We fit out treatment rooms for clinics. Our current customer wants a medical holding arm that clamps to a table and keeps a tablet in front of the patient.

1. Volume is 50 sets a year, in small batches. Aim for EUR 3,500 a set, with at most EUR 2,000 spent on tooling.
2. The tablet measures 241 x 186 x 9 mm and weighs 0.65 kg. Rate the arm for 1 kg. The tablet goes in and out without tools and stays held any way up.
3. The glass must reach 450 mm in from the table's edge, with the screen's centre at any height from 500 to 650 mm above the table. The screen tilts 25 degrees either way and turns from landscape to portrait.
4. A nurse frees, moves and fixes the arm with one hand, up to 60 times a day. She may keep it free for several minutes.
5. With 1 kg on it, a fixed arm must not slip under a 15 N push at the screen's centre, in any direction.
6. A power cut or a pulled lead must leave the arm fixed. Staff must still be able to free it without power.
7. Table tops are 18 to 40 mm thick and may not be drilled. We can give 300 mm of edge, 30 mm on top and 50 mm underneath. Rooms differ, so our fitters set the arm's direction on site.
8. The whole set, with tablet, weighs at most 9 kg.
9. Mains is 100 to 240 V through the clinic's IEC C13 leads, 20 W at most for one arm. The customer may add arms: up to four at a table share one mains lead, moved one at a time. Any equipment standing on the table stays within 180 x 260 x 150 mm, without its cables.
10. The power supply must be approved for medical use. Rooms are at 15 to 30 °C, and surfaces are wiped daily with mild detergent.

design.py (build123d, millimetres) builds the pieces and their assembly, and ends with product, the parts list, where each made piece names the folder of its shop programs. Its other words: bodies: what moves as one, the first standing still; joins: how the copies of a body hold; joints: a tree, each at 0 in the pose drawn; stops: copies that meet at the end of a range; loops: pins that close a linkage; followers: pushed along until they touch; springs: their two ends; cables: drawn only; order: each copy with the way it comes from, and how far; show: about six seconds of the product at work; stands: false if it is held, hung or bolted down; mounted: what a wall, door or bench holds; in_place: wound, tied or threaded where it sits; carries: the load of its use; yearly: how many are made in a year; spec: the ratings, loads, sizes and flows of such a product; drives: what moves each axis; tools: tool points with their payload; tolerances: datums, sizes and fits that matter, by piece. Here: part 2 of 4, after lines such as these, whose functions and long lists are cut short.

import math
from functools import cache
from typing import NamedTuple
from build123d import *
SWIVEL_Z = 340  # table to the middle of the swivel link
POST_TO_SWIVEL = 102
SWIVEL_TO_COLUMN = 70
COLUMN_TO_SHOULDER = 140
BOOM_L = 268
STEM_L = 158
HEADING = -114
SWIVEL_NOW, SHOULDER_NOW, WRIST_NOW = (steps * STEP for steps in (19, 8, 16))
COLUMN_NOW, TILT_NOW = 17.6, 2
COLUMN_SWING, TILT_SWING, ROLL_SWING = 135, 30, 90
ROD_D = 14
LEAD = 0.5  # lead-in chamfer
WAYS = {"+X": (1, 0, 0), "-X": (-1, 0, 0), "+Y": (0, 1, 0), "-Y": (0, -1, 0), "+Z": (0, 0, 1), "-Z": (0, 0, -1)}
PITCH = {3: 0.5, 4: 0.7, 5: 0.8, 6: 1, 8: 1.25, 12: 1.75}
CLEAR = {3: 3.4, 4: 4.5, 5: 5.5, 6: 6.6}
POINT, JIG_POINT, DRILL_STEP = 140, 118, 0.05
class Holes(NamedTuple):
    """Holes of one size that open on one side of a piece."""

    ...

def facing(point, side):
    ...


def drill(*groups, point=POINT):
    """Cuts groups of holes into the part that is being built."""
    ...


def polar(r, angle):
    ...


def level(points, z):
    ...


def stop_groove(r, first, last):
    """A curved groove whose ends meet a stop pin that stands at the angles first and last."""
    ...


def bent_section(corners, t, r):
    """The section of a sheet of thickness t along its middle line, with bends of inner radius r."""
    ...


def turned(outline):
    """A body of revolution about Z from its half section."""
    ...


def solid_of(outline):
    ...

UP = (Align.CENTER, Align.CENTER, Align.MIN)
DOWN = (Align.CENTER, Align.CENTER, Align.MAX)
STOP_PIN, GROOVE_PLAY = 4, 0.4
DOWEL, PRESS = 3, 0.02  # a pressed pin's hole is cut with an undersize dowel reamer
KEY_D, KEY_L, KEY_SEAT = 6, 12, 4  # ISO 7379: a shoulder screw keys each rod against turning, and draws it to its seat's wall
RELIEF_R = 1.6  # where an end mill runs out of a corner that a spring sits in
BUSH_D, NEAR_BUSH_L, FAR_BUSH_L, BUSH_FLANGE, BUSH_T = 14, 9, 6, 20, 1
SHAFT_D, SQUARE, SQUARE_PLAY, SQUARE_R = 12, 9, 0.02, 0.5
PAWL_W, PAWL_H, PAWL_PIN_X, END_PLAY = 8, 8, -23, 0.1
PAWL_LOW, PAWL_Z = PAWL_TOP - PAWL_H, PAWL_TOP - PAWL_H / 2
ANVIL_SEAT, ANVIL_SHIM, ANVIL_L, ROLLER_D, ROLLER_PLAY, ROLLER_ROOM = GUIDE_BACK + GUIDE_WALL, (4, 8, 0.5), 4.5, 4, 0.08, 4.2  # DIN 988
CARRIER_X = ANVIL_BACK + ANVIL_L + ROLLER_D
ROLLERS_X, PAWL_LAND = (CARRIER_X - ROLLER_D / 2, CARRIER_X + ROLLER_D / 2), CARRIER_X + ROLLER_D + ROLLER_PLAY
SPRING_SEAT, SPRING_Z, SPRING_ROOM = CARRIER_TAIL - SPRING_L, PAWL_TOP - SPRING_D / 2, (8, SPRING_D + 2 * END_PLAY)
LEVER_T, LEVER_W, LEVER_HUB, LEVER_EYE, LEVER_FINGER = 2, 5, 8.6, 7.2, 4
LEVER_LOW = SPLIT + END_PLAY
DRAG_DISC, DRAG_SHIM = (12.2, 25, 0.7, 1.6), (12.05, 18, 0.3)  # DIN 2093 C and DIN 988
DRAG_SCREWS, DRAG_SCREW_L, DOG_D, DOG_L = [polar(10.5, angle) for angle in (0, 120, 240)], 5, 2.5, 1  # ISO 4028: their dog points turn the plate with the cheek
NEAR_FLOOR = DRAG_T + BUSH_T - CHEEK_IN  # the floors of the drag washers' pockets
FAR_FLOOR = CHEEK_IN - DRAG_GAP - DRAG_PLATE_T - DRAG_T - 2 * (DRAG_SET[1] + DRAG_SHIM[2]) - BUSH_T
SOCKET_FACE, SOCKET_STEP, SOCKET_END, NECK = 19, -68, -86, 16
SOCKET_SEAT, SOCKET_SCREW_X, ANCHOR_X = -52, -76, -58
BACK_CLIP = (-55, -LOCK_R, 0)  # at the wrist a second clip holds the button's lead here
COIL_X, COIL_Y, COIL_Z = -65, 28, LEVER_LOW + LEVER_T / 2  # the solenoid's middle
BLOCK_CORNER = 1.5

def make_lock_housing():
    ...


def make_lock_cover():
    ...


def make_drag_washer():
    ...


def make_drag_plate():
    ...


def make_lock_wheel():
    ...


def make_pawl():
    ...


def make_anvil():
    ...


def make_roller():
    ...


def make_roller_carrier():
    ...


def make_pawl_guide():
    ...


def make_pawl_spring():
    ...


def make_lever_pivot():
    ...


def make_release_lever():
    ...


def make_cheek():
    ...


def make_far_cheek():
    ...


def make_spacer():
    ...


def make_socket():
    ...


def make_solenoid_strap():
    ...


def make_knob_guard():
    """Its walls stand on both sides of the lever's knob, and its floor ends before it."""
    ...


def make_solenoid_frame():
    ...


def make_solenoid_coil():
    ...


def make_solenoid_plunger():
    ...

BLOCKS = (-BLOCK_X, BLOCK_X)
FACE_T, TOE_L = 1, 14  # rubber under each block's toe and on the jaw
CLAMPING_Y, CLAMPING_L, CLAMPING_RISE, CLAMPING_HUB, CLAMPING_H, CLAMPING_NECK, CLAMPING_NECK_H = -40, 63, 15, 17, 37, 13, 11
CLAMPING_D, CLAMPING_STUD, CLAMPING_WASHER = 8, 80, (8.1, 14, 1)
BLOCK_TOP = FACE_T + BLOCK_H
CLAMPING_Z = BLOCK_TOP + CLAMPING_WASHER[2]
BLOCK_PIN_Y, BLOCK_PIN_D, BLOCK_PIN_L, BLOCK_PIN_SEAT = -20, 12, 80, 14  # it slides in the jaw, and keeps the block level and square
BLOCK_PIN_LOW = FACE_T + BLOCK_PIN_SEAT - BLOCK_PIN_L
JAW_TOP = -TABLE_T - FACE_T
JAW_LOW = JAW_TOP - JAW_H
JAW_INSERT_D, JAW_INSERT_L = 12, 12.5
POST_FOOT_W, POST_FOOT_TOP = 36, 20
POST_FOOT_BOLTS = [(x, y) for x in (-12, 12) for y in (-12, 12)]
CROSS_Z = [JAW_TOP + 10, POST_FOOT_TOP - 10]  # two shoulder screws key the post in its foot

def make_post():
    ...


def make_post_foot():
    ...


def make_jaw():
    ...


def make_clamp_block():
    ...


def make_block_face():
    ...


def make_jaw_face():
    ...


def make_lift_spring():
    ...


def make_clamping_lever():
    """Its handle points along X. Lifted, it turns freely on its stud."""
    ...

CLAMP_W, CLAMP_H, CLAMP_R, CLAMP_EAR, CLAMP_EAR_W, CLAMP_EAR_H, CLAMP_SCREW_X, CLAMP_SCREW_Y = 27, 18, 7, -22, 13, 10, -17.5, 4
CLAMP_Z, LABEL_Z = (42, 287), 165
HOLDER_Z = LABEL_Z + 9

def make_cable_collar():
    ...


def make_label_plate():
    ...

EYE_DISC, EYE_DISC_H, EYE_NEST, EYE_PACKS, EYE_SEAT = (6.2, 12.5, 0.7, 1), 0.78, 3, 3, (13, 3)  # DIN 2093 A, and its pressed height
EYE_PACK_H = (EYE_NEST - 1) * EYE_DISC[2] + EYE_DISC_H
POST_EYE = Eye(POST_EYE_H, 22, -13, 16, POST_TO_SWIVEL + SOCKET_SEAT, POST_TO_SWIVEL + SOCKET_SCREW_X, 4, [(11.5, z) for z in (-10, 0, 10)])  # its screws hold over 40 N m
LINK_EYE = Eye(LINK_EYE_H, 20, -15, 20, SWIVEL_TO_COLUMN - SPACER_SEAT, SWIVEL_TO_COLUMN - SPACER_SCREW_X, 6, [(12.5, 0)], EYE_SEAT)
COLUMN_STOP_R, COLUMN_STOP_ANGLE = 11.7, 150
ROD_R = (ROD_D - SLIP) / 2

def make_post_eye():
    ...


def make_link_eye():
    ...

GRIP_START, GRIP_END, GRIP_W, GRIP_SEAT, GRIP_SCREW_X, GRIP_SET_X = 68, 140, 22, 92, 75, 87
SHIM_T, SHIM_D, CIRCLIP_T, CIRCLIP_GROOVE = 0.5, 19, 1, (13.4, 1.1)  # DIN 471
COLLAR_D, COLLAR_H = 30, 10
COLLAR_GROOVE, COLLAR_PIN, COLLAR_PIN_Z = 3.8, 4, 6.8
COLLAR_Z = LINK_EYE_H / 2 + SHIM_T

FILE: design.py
COLLAR_OUTLINE = [(COLLAR_D / 2 - LEAD, 0), (COLLAR_D / 2, LEAD), (COLLAR_D / 2, COLLAR_H - LEAD), (COLLAR_D / 2 - LEAD, COLLAR_H)]
COLLAR_BORE = Holes("reamed", ROD_D, COLLAR_H, "+Z", [(0, 0, COLLAR_H)], through=True, lead=LEAD)
COLLAR_CROSS = Holes("drilled", COLLAR_PIN, COLLAR_D, "+Y", [(0, COLLAR_D / 2, COLLAR_PIN_Z)], through=True)


def collar_groove():
    return stop_groove(COLUMN_STOP_R, COLUMN_STOP_ANGLE - COLUMN_SWING, COLUMN_STOP_ANGLE + COLUMN_SWING)


def make_collar():
    with BuildPart() as collar:
        add(solid_of(COLLAR_OUTLINE))
        extrude(collar_groove(), amount=COLLAR_GROOVE, dir=(0, 0, 1), mode=Mode.SUBTRACT)
        drill(COLLAR_BORE, COLLAR_CROSS)
    return collar.part


# ---------------------------------------------------------------- gas spring
GAS_L, GAS_STROKE, GAS_TUBE, GAS_ROD, GAS_TUBE_END, GAS_FITTING = 272, 75, 15, 6, 170, 26
GAS_EYE, GAS_EYE_T, GAS_PIN, GAS_NECK = 16, 6, 8, 16
STANDOFF_D, STANDOFF_L, STANDOFF_PIN_L = 13, 12, GAS_EYE_T + 0.3
GAS_Z = -SOCKET_FACE - STANDOFF_L - STANDOFF_PIN_L / 2
STANDOFF_TOP = STANDOFF_L + STANDOFF_PIN_L
STANDOFF_OUTLINE = [(STANDOFF_D / 2, 0), (STANDOFF_D / 2, STANDOFF_L), (GAS_PIN / 2, STANDOFF_L), (GAS_PIN / 2, STANDOFF_TOP - 0.3), (GAS_PIN / 2 - 0.3, STANDOFF_TOP)]
STANDOFF_BORE = Holes("drilled", 5.2, STANDOFF_TOP, "+Z", [(0, 0, STANDOFF_TOP)], through=True)


def make_standoff():
    with BuildPart() as standoff:
        add(solid_of(STANDOFF_OUTLINE))
        drill(STANDOFF_BORE)
    return standoff.part


def gas_eye(neck):
    with BuildPart() as eye:
        with BuildSketch():
            Circle(GAS_EYE / 2)
            Rectangle(neck, GAS_EYE - 3, align=(Align.MIN, Align.CENTER))
            Circle(GAS_PIN / 2 + 0.05, mode=Mode.SUBTRACT)
        extrude(amount=GAS_EYE_T / 2, both=True)
    return eye.part


def make_gas_spring_tube():
    with BuildPart() as tube:
        with Locations(facing((GAS_NECK, 0, 0), "+X")):
            Cylinder(GAS_TUBE / 2, GAS_TUBE_END - GAS_NECK, align=UP)
        fillet(tube.edges().filter_by(GeomType.CIRCLE), 2.5)
        with Locations(facing((GAS_TUBE_END - 9, 0, 0), "+X")):
            Torus(GAS_TUBE / 2 + 0.6, 1.2, mode=Mode.SUBTRACT)  # rolled in to hold the rod's guide
        add(gas_eye(GAS_NECK + 2))
        drill(Holes("bored", GAS_ROD + 0.1, GAS_STROKE + 15, "+X", [(GAS_TUBE_END, 0, 0)]))
    return tube.part


def make_gas_spring_rod():
    with BuildPart() as rod:
        add(gas_eye(GAS_FITTING - 6))
        with Locations(facing((GAS_FITTING, 0, 0), "+X")):
            Cylinder(5.5, 8, align=DOWN)
            Cylinder(GAS_ROD / 2, GAS_STROKE + 10, align=UP)
        with BuildSketch(Plane.YZ.offset(GAS_FITTING)):  # the fitting's lock nut
            RegularPolygon(5, 6, major_radius=False)
        extrude(amount=3)
    return rod.part


# ---------------------------------------------------------------- grip and knuckle
BUTTON_X, BUTTON_D, BUTTON_DEPTH, BUTTON_TRAVEL = 102, 12, 14, 1.5  # it drops in with its potted lead and plug, and a set screw holds it
BUTTON_SCREW_Y, GROMMET_L = -4, 5
FORK_T, FORK_R, FORK_START, FORK_STRAP = 3, 17, -52, 21
FORK_SCREWS = [(-45, 0), (-27, 0)]
TILT_BOLT, TILT_R, TILT_FRONT, KNUCKLE_STOP_R, KNUCKLE_GROOVE = 8, 15, 18, 11.5, 4.3
FRICTION_D, FRICTION_T = 18, 1
TILT_W = GRIP_W - 2 * FRICTION_T
SOFT_DISC_FREE, SOFT_DISC_H = 1.05, 0.75
ROLL_SHOULDER, ROLL_DISCS = 12, 3  # the discs lie in series, so that the tolerances hardly change their force
HUB_D, HUB_SCREW_PITCH, HUB_SINK = 48, (30, 22), 4.75
HUB_T = ROLL_SHOULDER - FRICTION_T - ROLL_DISCS * SOFT_DISC_H
HUB_SCREWS = [(x * HUB_SCREW_PITCH[0] / 2, y * HUB_SCREW_PITCH[1] / 2) for x in (-1, 1) for y in (-1, 1)]
GRIP_HOLES = [
    Holes("bored", ROD_D, GRIP_SEAT - GRIP_START, "-X", [(GRIP_START, 0, 0)], lead=LEAD),
    Holes("drilled", CLEAR[5], GRIP_W / 2, "+Y", [(GRIP_SCREW_X, GRIP_W / 2, 0)], through=True),
    Holes("tapped", 4, (GRIP_W - ROD_D) / 2 + 0.5, "+Y", [(GRIP_SET_X, GRIP_W / 2, 0)], through=True),
    Holes("reamed", BUTTON_D, GRIP_W, "-Y", [(BUTTON_X, -GRIP_W / 2, 0)], through=True, lead=0.3),
    Holes("sunk", BUTTON_D, 0, "+Y", [(BUTTON_X, GRIP_W / 2, 0)], lead=0.3),
    Holes("tapped", 3, (GRIP_W - BUTTON_D) / 2 + 0.5, "+Z", [(BUTTON_X, BUTTON_SCREW_Y, GRIP_W / 2)], through=True),
    Holes("tapped", 4, GRIP_W, "+Z", [(STEM_L + x, y, GRIP_W / 2) for x, y in FORK_SCREWS], through=True),
]


def grip_outline():
    with BuildSketch() as outline:
        with Locations(((GRIP_START + GRIP_END) / 2, 0)):
            RectangleRounded(GRIP_END - GRIP_START, GRIP_W, BLOCK_CORNER)
    return outline.sketch


def make_grip():
    with BuildPart() as grip:
        extrude(grip_outline(), amount=GRIP_W / 2, both=True)
        drill(*GRIP_HOLES)
    return grip.part


BUTTON_R, BUTTON_BOOT = BUTTON_D / 2 - 0.05, 2


def make_button_body():
    back, floor = -BUTTON_DEPTH - BUTTON_BOOT, -1 - BUTTON_TRAVEL
    return turned([(0, back), (3, back), (5, -BUTTON_DEPTH), (BUTTON_R, -BUTTON_DEPTH), (BUTTON_R, 0), (7, 0), (7, 0.7), (6, 1.5), (4.6, 1.5), (4.6, floor), (0, floor)])


def make_grommet():
    """Its two halves close on the lead as they are pressed into the bore."""
    r = BUTTON_D / 2 + 0.02
    return turned([(HARNESS_D / 2, -GROMMET_L), (r - 0.5, -GROMMET_L), (r, 1 - GROMMET_L), (r, 0), (7, 0), (7, 1.2), (3.4, 2.5), (HARNESS_D / 2, 2.5)])


def make_button():
    with BuildPart() as button:
        with Locations((0, 0, -1)):
            Cylinder(4.5, 2.8, align=UP)
    return button.part


FORK_HOLES = [
    Holes("reamed", TILT_BOLT + 0.1, FORK_T, "+Z", [(0, 0, FORK_T)], through=True),
    Holes("reamed", STOP_PIN - PRESS, FORK_T, "+Z", [(-KNUCKLE_STOP_R, 0, FORK_T)], through=True),
]


def fork_outline():
    with BuildSketch() as outline:
        Rectangle(FORK_R, FORK_R, align=(Align.MAX, Align.MAX))
        fillet(outline.vertices().sort_by_distance((-FORK_R, -FORK_R))[0], 2)
        Circle(FORK_R)
        with Locations((FORK_START / 2, 0)):
            SlotOverall(-FORK_START, FORK_STRAP)
        with Locations(*FORK_SCREWS):
            Circle(CLEAR[4] / 2, mode=Mode.SUBTRACT)
    return outline.sketch


def make_fork_plate():
    with BuildPart() as plate:
        extrude(fork_outline(), amount=FORK_T)
        drill(*FORK_HOLES)
    return plate.part


TILT_HOLES = [
    Holes("reamed", TILT_BOLT + 0.1, TILT_W, "+Z", [(0, 0, TILT_W / 2)], through=True, lead=LEAD),
    Holes("tapped", 6, TILT_FRONT - 2, "+X", [(TILT_FRONT, 0, 0)], through=True),
    Holes("reamed", STOP_PIN - PRESS, 8, "+X", [(TILT_FRONT, KNUCKLE_STOP_R, 0)]),
]


def tilt_outline():
    with BuildSketch() as outline:
        Circle(TILT_R)
        Rectangle(TILT_FRONT, 2 * TILT_R, align=(Align.MIN, Align.CENTER))
    return outline.sketch


def tilt_groove():
    return stop_groove(KNUCKLE_STOP_R, 180 - TILT_SWING, 180 + TILT_SWING)


def make_tilt_block():
    with BuildPart() as block:
        extrude(tilt_outline(), amount=TILT_W / 2, both=True)
        with BuildSketch(Plane.XY.offset(-TILT_W / 2), Plane.XY.offset(TILT_W / 2 - KNUCKLE_GROOVE)):
            add(tilt_groove())
        extrude(amount=KNUCKLE_GROOVE, mode=Mode.SUBTRACT)
        drill(*TILT_HOLES)
    return block.part


# ---------------------------------------------------------------- cradle: X across the tablet, Y up, Z out of the screen
HUB_OUTLINE = [(HUB_D / 2 - 1, 0), (HUB_D / 2, 1), (HUB_D / 2, HUB_T)]
HUB_BORE = Holes("reamed", 8.05, HUB_T, "-Z", [(0, 0, 0)], through=True, lead=0.3)
HUB_HOLES = Holes("drilled", CLEAR[4], HUB_T, "-Z", level(HUB_SCREWS, 0), through=True, head=(7.5, HUB_SINK))
TABLET_W, TABLET_H, TABLET_T, TABLET_R, SCREEN_W, SCREEN_H, SCREEN_ROOM, TABLET_RISE = 241, 186, 9, 10, 197, 148, 1, 10
BACK_W, BACK_H, BACK_T, BACK_R, BACK_TAB_W, BACK_CENTRE_D = 226, 124, 8, 8, 112, 18
BACK_POCKET, BACK_POCKET_DEPTH = (66, 22), 5
BACK_POCKETS = [(x, y) for x in (-63, 63) for y in (-45, 45)] + [(0, 82)]
LEDGE_W, LEDGE_H, LEDGE_T, LEDGE_SINK = 96, 9, 14, 4
LEDGE_Y = TABLET_RISE - TABLET_H / 2 - LEDGE_H / 2
LEDGE_SCREWS = [(x, LEDGE_Y) for x in (-35, 35)]
TOP_PLAY = 1  # between the tablet's top edge and the second ledge, which stops it upside down
TOP_LEDGE_Y = TABLET_RISE + TABLET_H / 2 + TOP_PLAY + LEDGE_H / 2
TOP_LEDGE_SCREWS = [(x, TOP_LEDGE_Y) for x, _ in LEDGE_SCREWS]
FOAM_T, FOAM_GAP = 4, 71  # two strips of closed-cell EVA, 25 Shore C, that the tablet only lies on
CLIP_L, CLIP_T, CLIP_FOOT, CLIP_LIP, CLIP_SCREW_X, CLIP_SCREW_Y, CLIP_CORNER = 70, 1.2, 98, 115, 104, 13, 3
LINER_L, LINER_W, LINER_T, LIP_PLAY = 64, 5, 1, 0.3  # rubber inside each clip's wall and lip
CLIP_WALL = TABLET_W / 2 + LINER_T
TABLET_Z = BACK_T + FOAM_T
CLIP_SCREWS = [(CLIP_SCREW_X, y) for y in (-CLIP_SCREW_Y, CLIP_SCREW_Y)]
NEAR_SCREWS = [(-x, y) for x, y in CLIP_SCREWS]
SLIDE_W, SLIDE_T, SLIDE_START, SLIDE_LUG, SLIDE_SPAN, SLIDE_PLAY = 38, 5, 32, 6, 57, 0.2
SLIDE_SHUT, SLIDE_OPEN = 2, 7  # from the tablet's edge to the lugs' stops
SLIDE_TOP, SLIDE_DEPTH = BACK_T - SLIDE_PLAY / 2, SLIDE_T + SLIDE_PLAY
JAW_SPRING_D, JAW_SPRING_WIRE, JAW_SPRING_COILS, JAW_SPRING_FREE, JAW_SPRING_L = 4.8, 0.6, 26, 56, 34  # 13 N each, 17 N drawn out
JAW_SPRING_X, JAW_SPRING_Y, JAW_SPRING_Z = SLIDE_START + SLIDE_LUG, (SLIDE_W + JAW_SPRING_D) / 2 + SLIDE_PLAY, BACK_T - SLIDE_DEPTH / 2
SLIDE_COVER, SLIDE_COVER_T, FOOT_RELIEF = (21, 94, 66), 1, 0.5  # its two ends and its width; the plate is sunk under the far clip's foot
SLIDE_COVER_SCREWS = [(x, y) for x in (25, 89) for y in (-28, 28)]
BACK_HOLES = [
    Holes("tapped", 4, BACK_T, "-Z", level(HUB_SCREWS, 0), through=True),
    Holes("tapped", 3, BACK_T, "-Z", level(NEAR_SCREWS + LEDGE_SCREWS + TOP_LEDGE_SCREWS + SLIDE_COVER_SCREWS, 0), through=True),
]
SLIDE_HOLES = Holes("tapped", 3, SLIDE_T, "+Z", level(CLIP_SCREWS, SLIDE_T), through=True)
LEDGE_HOLES = [Holes("drilled", CLEAR[3], LEDGE_T, "+Z", level(LEDGE_SCREWS, LEDGE_T), through=True, head=(6, LEDGE_SINK))]


def roll_groove():
    return stop_groove(KNUCKLE_STOP_R, -90 - ROLL_SWING, -90)


def make_roll_hub():
    with BuildPart() as hub:
        add(solid_of(HUB_OUTLINE))
        extrude(roll_groove(), amount=KNUCKLE_GROOVE, dir=(0, 0, 1), mode=Mode.SUBTRACT)
        drill(HUB_BORE, HUB_HOLES)
    return hub.part


def back_outline():
    with BuildSketch() as outline:
        Rectangle(BACK_W, BACK_H)
        Rectangle(BACK_TAB_W, LEDGE_H / 2 - LEDGE_Y, align=(Align.CENTER, Align.MAX))
        Rectangle(BACK_TAB_W, TOP_LEDGE_Y + LEDGE_H / 2, align=(Align.CENTER, Align.MIN))
        fillet(outline.vertices(), BACK_R)
    return outline.sketch


def back_pockets():
    with BuildSketch() as pockets:
        with Locations(*BACK_POCKETS):
            RectangleRounded(*BACK_POCKET, BACK_R)
    return pockets.sketch


def slide_rooms():
    """For the slide's lugs, for its springs, and for its stem, which runs out at the plate's edge."""
    seat, side = JAW_SPRING_X + JAW_SPRING_L, JAW_SPRING_Y + JAW_SPRING_D / 2 + SLIDE_PLAY
    rooms = []
    for end, width in ((JAW_SPRING_X + SLIDE_OPEN, SLIDE_SPAN + 2 * SLIDE_PLAY), (seat, 2 * side), (BACK_W / 2 + 6, SLIDE_W + 2 * SLIDE_PLAY)):
        with BuildSketch() as room:
            with Locations((SLIDE_START - SLIDE_SHUT, 0)):
                RectangleRounded(end - SLIDE_START + SLIDE_SHUT, width, RELIEF_R, align=(Align.MIN, Align.CENTER))
        rooms.append(room.sketch)
    return rooms, [(seat - RELIEF_R, way * side) for way in (-1, 1)]


def slide_channel():
    rooms, corners = slide_rooms()
    with BuildSketch() as channel:
        add(rooms)
        for x, y in corners:
            SlotCenterPoint((x, 0), (x, y), 2 * RELIEF_R)
    return channel.sketch


def foot_relief():
    with BuildSketch() as relief:
        with Locations((CLIP_FOOT - SLIDE_SHUT - 1, 0)):
            RectangleRounded(BACK_W / 2 - CLIP_FOOT + BACK_R, CLIP_L + 2, 3, align=(Align.MIN, Align.CENTER))
    return relief.sketch


def make_back_plate():
    with BuildPart() as plate:
        extrude(back_outline(), amount=BACK_T)
        extrude(back_pockets(), amount=BACK_POCKET_DEPTH, mode=Mode.SUBTRACT)
        for outline, depth in ((slide_channel(), SLIDE_DEPTH), (foot_relief(), FOOT_RELIEF)):
            with BuildSketch(Plane.XY.offset(BACK_T)):
                add(outline)
            extrude(amount=-depth, mode=Mode.SUBTRACT)
        Hole(BACK_CENTRE_D / 2)
        drill(*BACK_HOLES)
    return plate.part


def slide_outline():
    with BuildSketch() as outline:
        with Locations((SLIDE_START, 0)):
            RectangleRounded(SLIDE_LUG, SLIDE_SPAN, RELIEF_R + SLIDE_PLAY, align=(Align.MIN, Align.CENTER))
            Rectangle(BACK_W / 2 - SLIDE_START, SLIDE_W, align=(Align.MIN, Align.CENTER))
        with Locations(((JAW_SPRING_X + CLIP_FOOT) / 2, 0)):
            RectangleRounded(CLIP_FOOT - JAW_SPRING_X - 6, SLIDE_W - 12, 5, mode=Mode.SUBTRACT)
    return outline.sketch


def make_jaw_slide():
    with BuildPart() as slide:
        extrude(slide_outline(), amount=SLIDE_T)
        drill(SLIDE_HOLES)
    return slide.part


def make_jaw_spring():
    with BuildPart() as spring:
        Cylinder(JAW_SPRING_D / 2, JAW_SPRING_L, align=UP)
        Hole(JAW_SPRING_D / 2 - JAW_SPRING_WIRE)
    return spring.part


def make_slide_cover():
    start, end, width = SLIDE_COVER
    with BuildPart() as cover:
        with BuildSketch():
            with Locations(((start + end) / 2, 0)):
                RectangleRounded(end - start, width, 3)
            with Locations(*SLIDE_COVER_SCREWS):
                Circle(CLEAR[3] / 2, mode=Mode.SUBTRACT)
        extrude(amount=SLIDE_COVER_T)
    return cover.part


def make_tablet_pad():
    with BuildPart() as pad:
        with BuildSketch():
            RectangleRounded(BACK_W, BACK_H, BACK_R)
            split(bisect_by=Plane((0, FOAM_GAP / 2, 0), z_dir=(0, 1, 0)))
        extrude(amount=FOAM_T)
    return pad.part


def ledge_outline():
    with BuildSketch() as outline:
        with Locations((0, LEDGE_Y)):
            RectangleRounded(LEDGE_W, LEDGE_H, 3)
    return outline.sketch


def make_ledge():
    with BuildPart() as ledge:
        extrude(ledge_outline(), amount=LEDGE_T)
        drill(*LEDGE_HOLES)
    return ledge.part


CLIP_GAP = TABLET_Z + TABLET_T + LIP_PLAY + LINER_T - BACK_T  # from the foot to the lip


def make_clip():
    low, high, out = CLIP_T / 2, CLIP_GAP + CLIP_T / 2, CLIP_WALL + CLIP_T / 2
    with BuildPart() as clip:
        with BuildSketch(Plane.XZ):
            add(bent_section([(CLIP_FOOT, low), (out, low), (out, high), (CLIP_LIP, high)], CLIP_T, CLIP_T))
        extrude(amount=CLIP_L / 2, both=True)
        fillet(clip.edges().filter_by(Axis.Z).filter_by_position(Axis.X, CLIP_LIP - 0.1, CLIP_LIP + 0.1), CLIP_CORNER)
        drill(Holes("drilled", CLEAR[3], CLIP_T, "-Z", level(CLIP_SCREWS, 0), through=True))
    return clip.part


def make_clip_liner():
    with BuildPart() as liner:
        with BuildSketch():
            RectangleRounded(LINER_W, LINER_L, 1.5)
        extrude(amount=LINER_T)
    return liner.part


def make_tablet():
    with BuildPart() as tablet:
        with BuildSketch():
            RectangleRounded(TABLET_W, TABLET_H, TABLET_R)
        extrude(amount=TABLET_T)
        fillet(tablet.faces().sort_by(Axis.Z)[0].edges(), 6)
        with Locations((0, 0, TABLET_T)):
            Box(SCREEN_W + 2 * SCREEN_ROOM, SCREEN_H + 2 * SCREEN_ROOM, 1, align=DOWN, mode=Mode.SUBTRACT)
        with Locations((-TABLET_W / 2, 74, 5.5)):
            Box(2, 12, 3, mode=Mode.SUBTRACT)  # power key
        drill(Holes("bored", 3.5, 8, "-X", [(-TABLET_W / 2, -68, 5.5)]))  # headphone socket
    return tablet.part


def make_screen():
    with BuildPart() as screen:
        Box(SCREEN_W, SCREEN_H, 1, align=DOWN)
    return screen.part


# ---------------------------------------------------------------- control box: the front panel lies at y = 0
BOX_W, BOX_D, BOX_H, FOOT_H, SKIRT_Z = 146, 200, 99, 12, 4
SHEET, BEND_R, COVER_R, PANEL_GAP = 1, 1, 2.5, 0.2
INSIDE = BOX_W / 2 - SHEET  # the cover's inner half width
FLANGE_TOP, FLANGE_SET = 29, 18
RETURN_DEPTH, RETURN_LOW, RETURN_TOP, BROW_DEPTH, BROW_W = 16, 17, 94, 10, 136  # both panels are folded back at their sides and top, and the cover is screwed to them
PANEL_TOP = BOX_H - SHEET - PANEL_GAP
FLOOR_SCREWS, PANEL_SCREWS = [(y, 23) for y in (30, BOX_D - 30)], [(y, 86) for y in (10, BOX_D - 10)]  # y and z on each side
BOX_SCREWS = FLOOR_SCREWS + PANEL_SCREWS
CLINCH_D, STUD_D = 4.2, 4
FEET = [(x, y) for x in (-55, 55) for y in (32, 168)]
CHANNELS = [-46 + 20 * k for k in range(4)]
TOGGLE_ROWS, TOGGLE_HOLE, TOGGLE_CASE, TOGGLE_PINS = (80.5, 65.5), 6.2, (7.9, 13.2, 9.7), (-4.7, 0)
TOGGLE_PIN, TOGGLE_PIN_HOLE = (1.27, 0.76), 1.85  # the flat board pins of a miniature toggle
OUTLET_Z, OUTLET_W, OUTLET_OUT, OUTLET_PITCH = 45, 10, 8, 4.2
OUTLET_EARS, OUTLET_EARS_Y, OUTLET_BARB, OUTLET_LATCH, OUTLET_GAP = (16, 5), 2, 0.6, (3.4, 3), 0.15
OUTLET_PINS = [(x * OUTLET_PITCH / 2, y * OUTLET_PITCH / 2) for y in (1, -1) for x in (-1, 1)]
OUTLET_TAIL, OUTLET_ROWS, OUTLET_TAIL_HOLE = 1, 5.5, 1.4  # the solder tails of a Mini-Fit Jr header
OUTLET_TAILS = [(x * OUTLET_PITCH / 2, y * OUTLET_ROWS / 2) for x in (-1, 1) for y in (1, -1)]
SWITCH_AT, SWITCH_BEZEL, SWITCH_CUT, SWITCH_DEPTH = (50.5, 55), (26, 36), (22, 32), 26
INLET_AT, INLET_CUT, INLET_DEPTH = (35, 70), (27.5, 32), 24  # IEC 60320 C14
VENTS, VENT_SIZE = [(-52 + 9 * k, 66) for k in range(6)], (40, 4)
FLOOR_VENTS = [(-22.5 + 9 * k, 172) for k in range(6)]
SUPPLY_Y, SUPPLY_SIZE, SUPPLY_STEP, SUPPLY_HOLES = 95, (82, 99, 30), 17, (31, 27.5)
SUPPLY_SCREWS = [(x * SUPPLY_HOLES[0], y * SUPPLY_HOLES[1]) for x in (-1, 1) for y in (-1, 1)]
SUPPLY_TERMINALS = [(33.25 - 9.5 * k, 41, 19.5) for k in range(5)]  # live, neutral, earth, 0 V, +24 V
EARTH_AT, COVER_EARTH_AT = (52, 140), (125, 45)  # x and y on the floor, y and z on the cover's right side
HANDLE_D, HANDLE_SPAN, HANDLE_H, HANDLE_R = 8, 110, 26, 12
HANDLE_Y = [BOX_D / 2 + way * HANDLE_SPAN / 2 for way in (-1, 1)]
BOARD_LEFT, BOARD_RIGHT, BOARD_LOW, BOARD_TOP, BOARD_T = -64, 34, 17, 93, 1.6
BOARD_POST_D, BOARD_POST_L = 6, 10  # weld bushes, which leave no mark on the panel's face
BOARD_POSTS, BOARD_Y = [(x, z) for x in (BOARD_LEFT + 4, BOARD_RIGHT - 4) for z in (BOARD_LOW + 4, BOARD_TOP - 4)], SHEET + BOARD_POST_L
BOARD_INPUT, INPUT_PITCH = (26, 79), 3.96  # the keyed 24 V header, JST VH
FLOOR_W = INSIDE - SHEET - BEND_R  # half width of the flat floor and panels


def panel_cutouts():
    """The front panel's openings, in x and z."""
    with BuildSketch() as cutouts:
        with Locations(*[(x, z) for x in CHANNELS for z in TOGGLE_ROWS]):
            Circle(TOGGLE_HOLE / 2)
        ears = (OUTLET_EARS[0] - 2 * (OUTLET_BARB + OUTLET_GAP), OUTLET_EARS[1])  # the outlets pass from behind, and their ears snap over the sheet
        for size, rise in (((OUTLET_W, OUTLET_W), 0), (ears, OUTLET_EARS_Y), (OUTLET_LATCH, OUTLET_W / 2)):
            with Locations(*[(x, OUTLET_Z + rise) for x in CHANNELS]):
                Rectangle(*(side + 2 * OUTLET_GAP for side in size))
        with Locations(SWITCH_AT):
            Rectangle(*SWITCH_CUT)
    return cutouts.sketch


def rear_cutouts():
    with BuildSketch() as cutouts:
        with Locations(INLET_AT):
            RectangleRounded(*INLET_CUT, 2)
        with Locations(*VENTS):
            SlotOverall(*VENT_SIZE, rotation=90)
    return cutouts.sketch


def floor_cutouts():
    with BuildSketch() as cutouts:
        with Locations(*FEET):
            Circle(CLEAR[4] / 2)
        with Locations(EARTH_AT):
            Circle(STUD_D / 2)
        with Locations(*[(x, SUPPLY_Y + y) for x, y in SUPPLY_SCREWS]):
            Circle(CLEAR[3] / 2)
        with Locations(*FLOOR_VENTS):
            SlotOverall(VENT_SIZE[0] - 10, VENT_SIZE[1], rotation=90)
    return cutouts.sketch


def make_chassis():
    mid, side, top, inset = FOOT_H + SHEET / 2, INSIDE - SHEET / 2, PANEL_TOP - SHEET / 2, SHEET + BEND_R
    with BuildPart() as chassis:
        with BuildSketch(Plane.YZ):
            add(bent_section([(SHEET / 2, PANEL_TOP - inset), (SHEET / 2, mid), (BOX_D - SHEET / 2, mid), (BOX_D - SHEET / 2, PANEL_TOP - inset)], SHEET, BEND_R))
        extrude(amount=FLOOR_W, both=True)
        with BuildSketch(Plane.XZ.offset(-BOX_D / 2)):
            add(bent_section([(-side, FLANGE_TOP), (-side, mid), (side, mid), (side, FLANGE_TOP)], SHEET, BEND_R))
        extrude(amount=BOX_D / 2 - FLANGE_SET, both=True)
        for face, inward, cutouts in ((0, 1, panel_cutouts()), (BOX_D, -1, rear_cutouts())):
            y, edge, brow = (face + inward * depth for depth in (SHEET / 2, RETURN_DEPTH, BROW_DEPTH))
            with BuildSketch(Plane.XY.offset(RETURN_LOW)):
                add(bent_section([(-side, edge), (-side, y), (side, y), (side, edge)], SHEET, BEND_R))
            extrude(amount=RETURN_TOP - RETURN_LOW)
            with BuildSketch(Plane.YZ):
                add(bent_section([(y, RETURN_TOP), (y, top), (brow, top)], SHEET, BEND_R))
            extrude(amount=BROW_W / 2, both=True)
            with BuildSketch(Plane.XZ.offset(-y)):
                add(cutouts)
            extrude(amount=SHEET, both=True, mode=Mode.SUBTRACT)
        with BuildSketch(Plane.XY.offset(FOOT_H)):
            add(floor_cutouts())
        extrude(amount=SHEET, mode=Mode.SUBTRACT)
        drill(Holes("drilled", CLINCH_D, 2 * INSIDE, "+X", [(INSIDE, y, z) for y, z in BOX_SCREWS], through=True))
    return chassis.part


def make_box_cover():
    side, top = (BOX_W - SHEET) / 2, BOX_H - SHEET / 2
    with BuildPart() as cover:
        with BuildSketch(Plane.XZ.offset(-BOX_D / 2)):
            add(bent_section([(-side, SKIRT_Z), (-side, top), (side, top), (side, SKIRT_Z)], SHEET, COVER_R))
        extrude(amount=BOX_D / 2, both=True)
        drill(Holes("drilled", CLEAR[3], BOX_W, "+X", [(BOX_W / 2, y, z) for y, z in BOX_SCREWS], through=True))
        drill(Holes("drilled", CLEAR[4], SHEET, "+Z", [(0, y, BOX_H) for y in HANDLE_Y], through=True))
        drill(Holes("drilled", STUD_D, SHEET, "+X", [(BOX_W / 2, *COVER_EARTH_AT)], through=True))
    return cover.part


HANDLE_HOLES = Holes("tapped", 4, 9, "-Z", [(0, way * HANDLE_SPAN / 2, 0) for way in (-1, 1)])


def make_handle():
    with BuildPart() as handle:
        with BuildLine(Plane.YZ) as path:
            FilletPolyline((-HANDLE_SPAN / 2, 0), (-HANDLE_SPAN / 2, HANDLE_H), (HANDLE_SPAN / 2, HANDLE_H), (HANDLE_SPAN / 2, 0), radius=HANDLE_R)
        with BuildSketch(Location((0, -HANDLE_SPAN / 2, 0))):
            Circle(HANDLE_D / 2)
        sweep(path=path.line)
        drill(HANDLE_HOLES, point=JIG_POINT)
    return handle.part


# The board stands behind the panel with its parts to the rear; its y is the box's -z.
BOARD_HOLES = {
    TOGGLE_PIN_HOLE: [(x, -z - pin) for x in CHANNELS for z in TOGGLE_ROWS for pin in TOGGLE_PINS],
    OUTLET_TAIL_HOLE: [(x + u, -OUTLET_Z - v) for x in CHANNELS for u, v in OUTLET_TAILS],
    3.2: [(x, -z) for x, z in BOARD_POSTS],
}


def make_driver_board():
    with BuildPart() as board:
        with BuildSketch():
            with Locations(((BOARD_LEFT + BOARD_RIGHT) / 2, -(BOARD_LOW + BOARD_TOP) / 2)):
                Rectangle(BOARD_RIGHT - BOARD_LEFT, BOARD_TOP - BOARD_LOW)
            for d, places in BOARD_HOLES.items():
                with Locations(*places):
                    Circle(d / 2, mode=Mode.SUBTRACT)
        extrude(amount=BOARD_T)
    return board.part


# Panel parts: z = 0 is the panel's outer face, and y is up.
def make_toggle():
    with BuildPart() as toggle:
        with Locations((0, 0, -SHEET)):
            Box(*TOGGLE_CASE, align=DOWN)
            Cylinder(3, 8, align=UP)
        with Locations(Location((0, 0, 5), (-8, 0, 0))):
            Cone(1.1, 1.3, 11, align=UP)
        with Locations(*[(0, y, -SHEET - TOGGLE_CASE[2]) for y in TOGGLE_PINS]):
            Box(*TOGGLE_PIN, 3.5, align=DOWN)
    return toggle.part


def make_outlet():
    with BuildPart() as outlet:
        with Locations((0, 0, -BOARD_Y)):
            Box(OUTLET_W, OUTLET_W, BOARD_Y + OUTLET_OUT, align=UP)
        tip, neck = OUTLET_EARS[0] / 2, OUTLET_EARS[0] / 2 - OUTLET_BARB - OUTLET_GAP
        ear = [(neck - 0.5, 3), (tip, 0.05), (neck, 0.05), (neck, -SHEET), (tip + 1, -SHEET), (tip + 1, -SHEET - 2)]  # a barb before the sheet, a shoulder behind it
        with BuildSketch(Plane.XZ.offset(-OUTLET_EARS_Y)):
            Polygon(*[(-x, z) for x, z in ear], *reversed(ear), align=None)
        extrude(amount=OUTLET_EARS[1] / 2, both=True)
        with Locations((0, OUTLET_W / 2, -SHEET)):
            Box(*OUTLET_LATCH, OUTLET_OUT - 1, align=UP)
        with Locations(*level(OUTLET_PINS, OUTLET_OUT)):
            Box(3, 3, 7, align=DOWN, mode=Mode.SUBTRACT)
        with Locations(*level(OUTLET_TAILS, -BOARD_Y)):
            Box(OUTLET_TAIL, OUTLET_TAIL, 3.5, align=DOWN)
    return outlet.part


PLUG_L = 14


def make_plug():
    with BuildPart() as plug:
        Box(OUTLET_W, OUTLET_W + 1, PLUG_L, align=UP)
        with Locations(*OUTLET_PINS):
            Box(3.04, 3.04, 6, align=DOWN)  # the contacts grip in the outlet
        with Locations((0, OUTLET_W / 2 + 1, 1)):
            Box(3.4, 3, 8, align=UP)  # latch key
    return plug.part


def snap_body(cut, depth):
    """What goes through a panel's cut-out, with a barb on each side."""
    with BuildPart() as body:
        with BuildSketch():
            RectangleRounded(cut[0] - 0.4, cut[1] - 0.4, 2.3)
        extrude(amount=-depth)
        for way in (-1, 1):
            with BuildSketch(Plane.XZ):
                Polygon((way * (cut[0] / 2 - 0.5), -SHEET - 0.1), (way * (cut[0] / 2 + 0.6), -SHEET - 0.1), (way * (cut[0] / 2 - 0.5), -SHEET - 7), align=None)
            extrude(amount=4, both=True)
    return body.part


SWITCH_TABS = [(x, y) for y in (-8, 8) for x in (-5, 5)]
SWITCH_KEYS = ((7.5, 13.5), (-4.5, 9.5))  # height on the bezel and size of the on and the off key
BEZEL_T, TAB_L = 2.5, 8


def make_power_switch():
    with BuildPart() as switch:
        Box(*SWITCH_BEZEL, BEZEL_T, align=UP)
        add(snap_body(SWITCH_CUT, SWITCH_DEPTH))
        with Locations(*level(SWITCH_TABS, -SWITCH_DEPTH)):
            Box(0.8, 4.8, TAB_L, align=DOWN)
        with Locations((9.5, 8, BEZEL_T), (9.5, -4, BEZEL_T)):
            Cylinder(1.5, 0.6, align=UP)
    return switch.part


def make_switch_key(h):
    with BuildPart() as key:
        Box(12.5, h, 4, align=UP)
        fillet(key.faces().sort_by(Axis.Z)[-1].edges(), 0.8)
    return key.part


INLET_TABS = [(-7, 3), (7, 3), (0, 7)]  # live, neutral, earth


def make_inlet():
    with BuildPart() as inlet:
        with BuildSketch():
            RectangleRounded(31, 36, 2)
        extrude(amount=3)
        add(snap_body(INLET_CUT, INLET_DEPTH))
        with BuildSketch(Plane.XY.offset(3)):
            Polygon((-12.3, -3.3), (12.3, -3.3), (12.3, 8.3), (7.3, 13.3), (-7.3, 13.3), (-12.3, 8.3), align=None)
        extrude(amount=-16.5, mode=Mode.SUBTRACT)
        with Locations(*level(INLET_TABS, -14)):
            Box(2, 4, 15.5, align=UP)
        with Locations(*level(INLET_TABS, -INLET_DEPTH)):
            Box(0.8, 6.3, TAB_L, align=DOWN)
        with BuildSketch(Plane.XY.offset(3)):  # fuse drawer
            with Locations((0, -10.2)):
                Rectangle(24, 8)
                Rectangle(23, 7, mode=Mode.SUBTRACT)
        extrude(amount=-1.5, mode=Mode.SUBTRACT)
    return inlet.part


def make_power_supply():
    w, length, h = SUPPLY_SIZE
    with BuildPart() as supply:
        Box(w, length, 1.5, align=UP)
        with Locations((0, -SUPPLY_STEP / 2, 0)):
            Box(w, length - SUPPLY_STEP, h, align=UP)
        with Locations(*[(x, y - 1, 0) for x, y, _ in SUPPLY_TERMINALS]):
            Box(9.5, SUPPLY_STEP - 2, 17, align=UP)
        with Locations(*SUPPLY_TERMINALS):
            Cylinder(3.3, 2.5, align=DOWN)
        with Locations((0, -SUPPLY_STEP / 2, h)), GridLocations(10, 10, 7, 7):
            Cylinder(2.5, 1, align=DOWN, mode=Mode.SUBTRACT)
        with Locations(*SUPPLY_SCREWS):
            Cylinder(1.5, 4, align=UP, mode=Mode.SUBTRACT)
    return supply.part


FOOT_SEAT = 3.4


def make_foot():
    return turned([(2.15, 0), (10, 0), (8.6, 1 - FOOT_H), (7.6, -FOOT_H), (4.5, -FOOT_H), (4.5, -FOOT_SEAT), (2.15, -FOOT_SEAT)])


# ---------------------------------------------------------------- standard parts
CAP_HEAD = {3: 5.5, 4: 7, 5: 8.5, 6: 10}
BUTTON_HEAD = {3: 5.7, 4: 7.6, 5: 9.5, 6: 10.5, 8: 14}
KEY = {3: 2, 4: 2.5, 5: 3, 6: 4, 8: 5}
NUTS = {3: (5.5, 2.4), 4: (7, 3.2), 8: (13, 6.8)}
SHOULDER_SCREWS = {6: (5, 9.5, 3.86, 2.4, 10, 4.5), 8: (6, 11, 4.58, 2.6, 13, 5.5)}  # ISO 7379: thread, its length, neck, its length, head, its height
WASHER_T = 0.5


def shank(d, length):
    tip = 0.6 * PITCH[d]
    return [(0, -length), (d / 2 - tip, -length), (d / 2, tip - length), (d / 2, 0)]


def hex_socket(af, top, depth):
    with BuildSketch(Plane.XY.offset(top)) as key:
        RegularPolygon(af / 2, 6, major_radius=False)
    extrude(key.sketch, amount=-depth, mode=Mode.SUBTRACT)


@cache
def make_cap_screw(d, length):
    r = CAP_HEAD[d] / 2
    with BuildPart() as screw:
        add(turned([*shank(d, length), (r, 0), (r, 0.9 * d), (r - 0.1 * d, d), (0, d)]))
        hex_socket(KEY[d] + 0.5, d, 0.55 * d)
    return screw.part

@cache
def make_button_screw(d, length):
    r, h = BUTTON_HEAD[d] / 2, 0.55 * d
    with BuildPart() as screw:
        with BuildSketch(Plane.XZ):
            with BuildLine():
                Polyline((0.42 * r, h), (0, h), *shank(d, length), (r, 0), (r, 0.15 * h))
                ThreePointArc((r, 0.15 * h), (0.77 * r, 0.68 * h), (0.42 * r, h))
            make_face()
        revolve(axis=Axis.Z)
        hex_socket(KEY[d], h, 0.6 * h)
    return screw.part


def make_stud(d, length):
    return turned([*[(r, -z) for r, z in shank(d, length)], (0, 0)])


def make_set_screw(d, length):
    with BuildPart() as screw:
        add(turned([*shank(d, length), (0, 0)]))
        hex_socket(d / 2, 0, 0.65 * d)
    return screw.part


def make_dog_screw(d, length):
    with BuildPart() as screw:
        add(turned([(0, -length), (DOG_D / 2, -length), (DOG_D / 2, DOG_L - length), *shank(d, length - DOG_L)[1:], (0, 0)]))
        hex_socket(d / 2, 0, 0.4 * d)
    return screw.part


def make_spring_pin(d, length):
    with BuildPart() as pin:
        Cylinder(d / 2, length, align=DOWN)
        chamfer(pin.edges().filter_by(GeomType.CIRCLE), 0.18 * d, 0.1 * d)
        Hole(0.3 * d)
        Box(0.12 * d, d, length, align=(Align.CENTER, Align.MAX, Align.MAX), mode=Mode.SUBTRACT)
    return pin.part


def make_tapping_screw():
    return turned([(0, -13), (0.3, -13), (1.45, -10.7), (1.45, 0), (2.75, 0), (2.75, 1.4), (1.8, 2.4), (0, 2.4)])


@cache
def make_shoulder_screw(d, length):
    thread_d, thread_l, neck, neck_l, head, h = SHOULDER_SCREWS[d]
    with BuildPart() as screw:
        add(turned([*shank(thread_d, thread_l)[:-1], (thread_d / 2, -neck_l), (neck / 2, -neck_l), (neck / 2, 0), (d / 2, 0), (d / 2, length),
                    (head / 2, length), (head / 2, length + 0.9 * h), (0.45 * head, length + h), (0, length + h)]))
        hex_socket(d / 2, length + h, 0.55 * h)
    return screw.part


@cache
def make_dowel(d, length):
    return solid_of([(0.4 * d, 0), (d / 2, 0.1 * d), (d / 2, length - 0.1 * d), (0.4 * d, length)])


@cache
def make_nut(d, af, h, collar=0.0):
    with BuildPart() as nut:
        with BuildSketch():
            RegularPolygon(af / 2, 6, major_radius=False)
        extrude(amount=h)
        if collar:
            Cylinder(0.46 * af, h + collar, align=UP)
        Hole(d / 2)
    return nut.part


@cache
def make_ring(bore, d, h):
    with BuildPart() as ring:
        Cylinder(d / 2, h, align=UP)
        Hole(bore / 2)
    return ring.part


@cache
def make_weld_bush():
    return turned([(0, 0), (BOARD_POST_D / 2, 0), (BOARD_POST_D / 2, BOARD_POST_L), (1.5, BOARD_POST_L), (1.5, 3), (0, 3)])


def make_clinch_nut():
    return turned([(1.5, -0.9), (CLINCH_D / 2, -0.9), (CLINCH_D / 2, 0), (3.15, 0), (3.15, 1.5), (1.5, 1.5)])


def make_disc_spring(bore, d, t, h):
    return turned([(d / 2, 0), (d / 2, t), (bore / 2, h), (bore / 2, h - t)])


def make_flanged_bush(length):
    end = BUSH_T - length
    return turned([(SHAFT_D / 2, end), (BUSH_D / 2 - 0.3, end), (BUSH_D / 2, end + 0.8), (BUSH_D / 2, 0), (BUSH_FLANGE / 2, 0), (BUSH_FLANGE / 2, BUSH_T), (SHAFT_D / 2, BUSH_T)])


def make_circlip():
    with BuildPart() as clip:
        with BuildSketch():
            with Locations((0.4, 0)):
                Circle(8.4)
            with Locations((-8.2, 0)):
                RectangleRounded(4, 8, 1.5)
            Circle(CIRCLIP_GROOVE[0] / 2, mode=Mode.SUBTRACT)
            Rectangle(12, 1.5, align=(Align.MAX, Align.CENTER), mode=Mode.SUBTRACT)
        extrude(amount=CIRCLIP_T)
    return clip.part


P_CLIP_REACH, P_CLIP_T, HARNESS_D = 10, 1.2, 4


def make_p_clip():
    loop = HARNESS_D / 2 + P_CLIP_T
    with BuildPart() as clip:
        with BuildSketch(Plane.XZ):
            with Locations((-5, 0)):
                Rectangle(P_CLIP_REACH + 5, 2 * P_CLIP_T, align=(Align.MIN, Align.MIN))
            with Locations((P_CLIP_REACH, loop)):
                Circle(loop)
                Circle(HARNESS_D / 2, mode=Mode.SUBTRACT)
        extrude(amount=5, both=True)
        Hole(2.2)
    return clip.part


TIE_W, TIE_T, TIE_CABLE = 2.5, 1, (ROD_D + HARNESS_D) / 2
COLUMN_TIE_Z, BOOM_TIES = 36, (85, 148)


def make_cable_tie():
    """Drawn tight round a rod along Z and the harness that lies on its -X side."""
    with BuildPart() as tie:
        for t, mode in ((TIE_T, Mode.ADD), (0, Mode.SUBTRACT)):
            rod, harness, slant = ROD_R + t, HARNESS_D / 2 + t, 180 - math.degrees(math.acos((ROD_R - HARNESS_D / 2) / TIE_CABLE))
            (x0, y0), (x1, y1) = polar(rod, slant), polar(harness, slant)
            with BuildSketch():
                Circle(rod)
                Polygon((x0, -y0), (x0, y0), (x1 - TIE_CABLE, y1), (x1 - TIE_CABLE, -y1), align=None)
                with Locations((-TIE_CABLE, 0)):
                    Circle(harness)
            extrude(amount=TIE_W / 2, both=True, mode=mode)
        with Locations((-TIE_CABLE - HARNESS_D / 2, 0, 0)):
            Box(3.6, 5, 4.7, align=(Align.MAX, Align.CENTER, Align.CENTER))  # the head
    return tie.part


SERRATED_T, TAG_T, TAG_L = 0.5, 0.8, 13
TAGS_Z = SERRATED_T + TAG_T + NUTS[4][1]  # the mains earth lies under a nut of its own
TAG_PLACES = ((SERRATED_T, 90), (TAGS_Z, -90), (TAGS_Z + TAG_T, 30))  # height and angle of the tags for inlet, supply and cover


def make_serrated_washer():
    with BuildPart() as washer:
        with BuildSketch():
            Circle(4)
            Circle(2.15, mode=Mode.SUBTRACT)
            with PolarLocations(4, 11):
                Rectangle(2, 0.5, mode=Mode.SUBTRACT)
        extrude(amount=SERRATED_T)
    return washer.part


def make_earth_tag():
    with BuildPart() as tag:
        with BuildSketch():
            Circle(4)
            Rectangle(TAG_L, 4, align=(Align.MIN, Align.CENTER))
            Circle(2.15, mode=Mode.SUBTRACT)
        extrude(amount=TAG_T)
    return tag.part


def make_inline_connector(w, h, length):
    with BuildPart() as connector:
        Box(w, h, length, align=UP)
        fillet(connector.edges().filter_by(Axis.Z), 1.2)
        with Locations((0, 0, 0.55 * length)):
            Box(w + 1, h + 1, 0.15 * length)  # where the halves latch
    return connector.part


TEE, TEE_AT, TEE_BRANCH = (17, 9, 11), (-77.5, 11, NECK + 5.5), (7, 3, 5)  # the harness plugs into both its ends, and the coil into its side


def make_coil_connector():
    with BuildPart() as connector:
        Box(*TEE)
        fillet(connector.edges().filter_by(Axis.X), 1)
        with Locations((0, -TEE[1] / 2, 0)):
            Box(*TEE_BRANCH, align=(Align.CENTER, Align.MAX, Align.CENTER))
    return connector.part


COUPLING_D, COUPLING_L = 15, 52


def make_coupling():
    r = COUPLING_D / 2
    return solid_of([(4, 0), (5.5, 2), (5.5, 17), (r, 17), (r, 25), (6, 25), (6, 28), (r - 0.5, 28), (r - 0.5, 35), (5.5, 35), (5.5, COUPLING_L - 2), (4, COUPLING_L)])


# ---------------------------------------------------------------- frames of the links
TABLE = Pos(0, 0, -BLOCK_PIN_LOW)  # the table's top; the clamp's pins are the lowest point
AT_POST = TABLE * Location((0, 0, SWIVEL_Z), (0, 0, HEADING))
AT_SWIVEL = AT_POST * Pos(POST_TO_SWIVEL, 0, 0)
AT_LINK = AT_SWIVEL * Rot(0, 0, SWIVEL_NOW)
AT_EYE = AT_LINK * Pos(SWIVEL_TO_COLUMN, 0, 0)
AT_COLUMN = AT_EYE * Rot(0, 0, COLUMN_NOW)
AT_SHOULDER = AT_COLUMN * Plane((0, 0, COLUMN_TO_SHOULDER), x_dir=(0, 0, 1), z_dir=(0, 1, 0)).location
AT_BOOM = AT_SHOULDER * Rot(0, 0, SHOULDER_NOW)
AT_WRIST = AT_BOOM * Pos(BOOM_L, 0, 0)
AT_STEM = AT_WRIST * Rot(0, 0, WRIST_NOW)
AT_FORK = AT_STEM * Pos(STEM_L, 0, 0)
AT_TILT = AT_FORK * Rot(0, 0, TILT_NOW)
AT_HUB = AT_TILT * Plane((TILT_FRONT + FRICTION_T, 0, 0), x_dir=(0, 0, 1), z_dir=(1, 0, 0)).location
AT_CRADLE = AT_HUB * Pos(0, 0, HUB_T)
AT_TABLET = AT_CRADLE * Pos(0, TABLET_RISE, TABLET_Z)
AT_COLLAR = AT_COLUMN * Pos(0, 0, COLLAR_Z)
AT_POST_EYE = AT_POST * Rot(0, 0, 180)
AT_EYE_SEAT = AT_EYE * facing((LINK_EYE.screws[0][0], LINK_EYE.w / 2 - EYE_SEAT[1], 0), "+Y")
AT_BOX = TABLE * Location((-103, -380, 0), (0, 0, 1))
AT_SUPPLY = AT_BOX * Pos(0, SUPPLY_Y, FOOT_H + SHEET)
AT_BOARD = AT_BOX * Plane((0, BOARD_Y, 0), x_dir=(1, 0, 0), z_dir=(0, 1, 0)).location
AT_PANEL = AT_BOX * Plane.XZ.location
AT_SWITCH = AT_PANEL * Pos(*SWITCH_AT)
AT_INLET = AT_BOX * Plane((INLET_AT[0], BOX_D, INLET_AT[1]), x_dir=(-1, 0, 0), z_dir=(0, 1, 0)).location
AT_EARTH = AT_BOX * Pos(*EARTH_AT, FOOT_H + SHEET)
AT_COVER_EARTH = AT_BOX * Plane((INSIDE, *COVER_EARTH_AT), x_dir=(0, 1, 0), z_dir=(-1, 0, 0)).location
AT_TAGS = [AT_EARTH * Location((0, 0, z), (0, 0, angle)) for z, angle in TAG_PLACES] + [AT_COVER_EARTH * Pos(0, 0, SERRATED_T)]
AT_PLUG = AT_PANEL * Pos(CHANNELS[0], OUTLET_Z, OUTLET_OUT)
LOCKS, FORKS = (AT_SWIVEL, AT_SHOULDER, AT_WRIST), (AT_LINK, AT_BOOM, AT_STEM)
ALONG_X = Plane((0, 0, 0), x_dir=(0, 0, -1), z_dir=(1, 0, 0)).location  # lays a piece's Z along a link and keeps its Y


def spot(frame, *point):
    return [round(v, 3) for v in (frame * Pos(*point)).position]


def way(frame, side):
    return [round(v, 6) for v in (frame * Pos(*WAYS.get(side, side))).position - frame.position]


GAS_TOP, GAS_LOW = (Vector(*spot(lock, ANCHOR_X, 0, GAS_Z)) for lock in (AT_WRIST, AT_SHOULDER))
GAS_NOW = (GAS_TOP - GAS_LOW).length
AT_GAS_TUBE = Plane(GAS_TOP, x_dir=GAS_LOW - GAS_TOP, z_dir=way(AT_BOOM, "+Z")).location
AT_GAS_ROD = AT_GAS_TUBE * Location((GAS_NOW, 0, 0), (0, 0, 180))
AT_BLOCKS = [TABLE * Pos(x, 0, 0) for x in BLOCKS]
AT_BASE_CONNECTOR = TABLE * Pos(17, 13, 70)
AT_WRIST_CONNECTOR = AT_WRIST * facing((-75, 53, 0), (0.25, 1, 0))
AT_COUPLING = TABLE * facing((58, -262, COUPLING_D / 2), (0.75, 0.66, 0))
AT_CORD_CONNECTOR = TABLE * facing((-39, -82, 30), (1, 0.2, 0.2))
BASE_CONNECTOR, WRIST_CONNECTOR, CORD_CONNECTOR = (11, 10, 20), (8, 7, 38), (9, 8, 22)
AT_BACK_CLIP = AT_WRIST * Plane(BACK_CLIP, x_dir=(0, 0, 1), z_dir=(0, -1, 0)).location
AT_BOOT, AT_MARKER = TABLE * facing((-142, -415, 42), (1, -0.9, -0.3)), TABLE * facing((-111, -431, 32), (1, 0, -0.2))
AT_LOOP_SLEEVE, AT_LOOP_MARKER = TABLE * facing((-32, -68, 301), (0.4, -0.3, -1)), AT_SHOULDER * facing((-30, -65, 25), (1, -0.5, 0))
BOOT, MARKER, LOOP_SLEEVE, LOOP_MARKER = (5, 6, 11), (5, 6.4, 9), (HARNESS_D, 6.5, 18), (HARNESS_D, 5.2, 3)  # bore, diameter, length
AT_CLIPS = [AT_CRADLE * Location((0, 0, z), (0, 0, angle)) for z, angle in ((SLIDE_TOP, 0), (BACK_T, 180))]

if __name__ == "__main__":
    housing, cover, wheel, pawl, guide, spring = make_lock_housing(), make_lock_cover(), make_lock_wheel(), make_pawl(), make_pawl_guide(), make_pawl_spring()
    lever, cheek, spacer, socket, strap, knob_guard = make_release_lever(), make_cheek(), make_spacer(), make_socket(), make_solenoid_strap(), make_knob_guard()
    frame, coil, plunger, p_clip = make_solenoid_frame(), make_solenoid_coil(), make_solenoid_plunger(), make_p_clip()
    near_bush, far_bush, far_cheek, drag_plate, drag_screw = make_flanged_bush(NEAR_BUSH_L), make_flanged_bush(FAR_BUSH_L), make_far_cheek(), make_drag_plate(), make_dog_screw(4, DRAG_SCREW_L)
    block, block_face, jaw_face, clamping_lever, lift_spring = make_clamp_block(), make_block_face(), make_jaw_face(), make_clamping_lever(), make_lift_spring()
    collar, tapping = make_cable_collar(), make_tapping_screw()
    standoff, fork_plate, clip, toggle, outlet, foot, clinch, tag = make_standoff(), make_fork_plate(), make_clip(), make_toggle(), make_outlet(), make_foot(), make_clinch_nut(), make_earth_tag()
    anvil, roller, carrier, pivot, drag_washer, pawl_pin = make_anvil(), make_roller(), make_roller_carrier(), make_lever_pivot(), make_drag_washer(), make_spring_pin(DOWEL, 10)
    tee, tablet_pad, liner, jaw_spring, ledge = make_coil_connector(), make_tablet_pad(), make_clip_liner(), make_jaw_spring(), make_ledge()
    drag_disc, eye_disc, soft_disc = make_disc_spring(*DRAG_DISC), make_disc_spring(*EYE_DISC), make_disc_spring(8.2, 16, 0.6, SOFT_DISC_FREE)
    key, tie, stud, serrated = make_shoulder_screw(KEY_D, KEY_L), make_cable_tie(), make_stud(STUD_D, 12), make_serrated_washer()
    sides = (("-Z", -1), ("+Z", 1))
    solenoids = [lock * Pos(COIL_X, COIL_Y, COIL_Z) * ALONG_X for lock in LOCKS]
    anchors = [lock * facing((ANCHOR_X, 0, -SOCKET_FACE), "-Z") for lock in LOCKS[1:]]
    fork_out = GRIP_W / 2 + FORK_T
    liner_in = CLIP_T + LINER_W / 2  # the liners begin where the bend ends
    assembly = Compound(children=[
        TABLE * make_post(),  # Post-1
        TABLE * make_post_foot(),  # Post foot-1
        *[TABLE * facing((0, POST_FOOT_W / 2 - KEY_L, z), "+Y") * key for z in CROSS_Z],  # Post screw
        TABLE * make_jaw(),  # Jaw-1
        *[TABLE * facing((x, y, JAW_LOW), "-Z") * make_cap_screw(6, 30) for x, y in POST_FOOT_BOLTS],  # Jaw bolt
        *[at * Pos(0, 0, JAW_TOP) * jaw_face for at in AT_BLOCKS],  # Jaw face
        *[at * Pos(0, CLAMPING_Y, JAW_TOP - JAW_INSERT_L) * make_ring(CLAMPING_D, JAW_INSERT_D, JAW_INSERT_L) for at in AT_BLOCKS],  # Jaw insert
        *[at * Pos(0, CLAMPING_Y, JAW_TOP) * lift_spring for at in AT_BLOCKS],  # Lift spring
        *[at * Pos(0, 0, FACE_T) * block for at in AT_BLOCKS],  # Clamp block
        *[at * block_face for at in AT_BLOCKS],  # Block face
        *[at * Pos(0, BLOCK_PIN_Y, BLOCK_PIN_LOW) * make_dowel(BLOCK_PIN_D, BLOCK_PIN_L) for at in AT_BLOCKS],  # Block pin
        *[at * Pos(0, CLAMPING_Y, BLOCK_TOP) * make_ring(*CLAMPING_WASHER) for at in AT_BLOCKS],  # Clamp washer
        *[at * Location((0, CLAMPING_Y, CLAMPING_Z), (0, 0, angle)) * clamping_lever for at, angle in zip(AT_BLOCKS, (0, 180))],  # Clamping lever
        *[TABLE * Pos(0, 0, z) * collar for z in CLAMP_Z],  # Cable collar
        TABLE * Pos(0, 0, HOLDER_Z) * collar,  # Label holder-1
        *[TABLE * facing((CLAMP_SCREW_X, CLAMP_SCREW_Y, z), "+Y") * tapping for z in (*CLAMP_Z, HOLDER_Z)],  # Collar screw
        TABLE * Pos(0, -CLAMP_W / 2, LABEL_Z) * Plane.XZ.location * make_label_plate(),  # Label plate-1
        AT_POST_EYE * make_post_eye(),  # Post eye-1
        AT_EYE * make_link_eye(),  # Link eye-1
        *[AT_POST_EYE * facing((x, POST_EYE.w / 2, z), "+Y") * make_cap_screw(POST_EYE.screw, 20) for x, z in POST_EYE.screws],  # Eye screw
        *[AT_EYE_SEAT * facing((0, 0, k * EYE_PACK_H + n * EYE_DISC[2] + EYE_DISC_H / 2), "-Z" if k % 2 else "+Z") * Pos(0, 0, -EYE_DISC[3] / 2) * eye_disc for k in range(EYE_PACKS) for n in range(EYE_NEST)],  # Eye spring
        AT_EYE_SEAT * Pos(0, 0, EYE_PACKS * EYE_PACK_H) * make_button_screw(LINK_EYE.screw, 20),  # Column screw-1
        *[lock * housing for lock in LOCKS],  # Lock housing
        *[lock * cover for lock in LOCKS],  # Lock cover
        *[lock * facing((0, 0, NEAR_FLOOR), "-Z") * near_bush for lock in LOCKS],  # Pivot bush
        *[lock * Pos(0, 0, FAR_FLOOR) * far_bush for lock in LOCKS],  # Far bush
        *[lock * guide for lock in LOCKS],  # Pawl guide
        *[lock * pawl for lock in LOCKS],  # Pawl
        *[lock * Pos(PAWL_PIN_X, 0, LEVER_LOW + LEVER_T) * pawl_pin for lock in LOCKS],  # Pawl pin
        *[lock * anvil for lock in LOCKS],  # Anvil
        *[lock * facing((ANVIL_SEAT, 0, PAWL_Z), "+X") * make_ring(*ANVIL_SHIM) for lock in LOCKS],  # Anvil shim
        *[lock * Pos(x, 0, PAWL_LOW) * roller for lock in LOCKS for x in ROLLERS_X],  # Roller
        *[lock * carrier for lock in LOCKS],  # Roller carrier
        *[lock * facing((CARRIER_X, SPRING_SEAT, SPRING_Z), "+Y") * spring for lock in LOCKS],  # Pawl spring
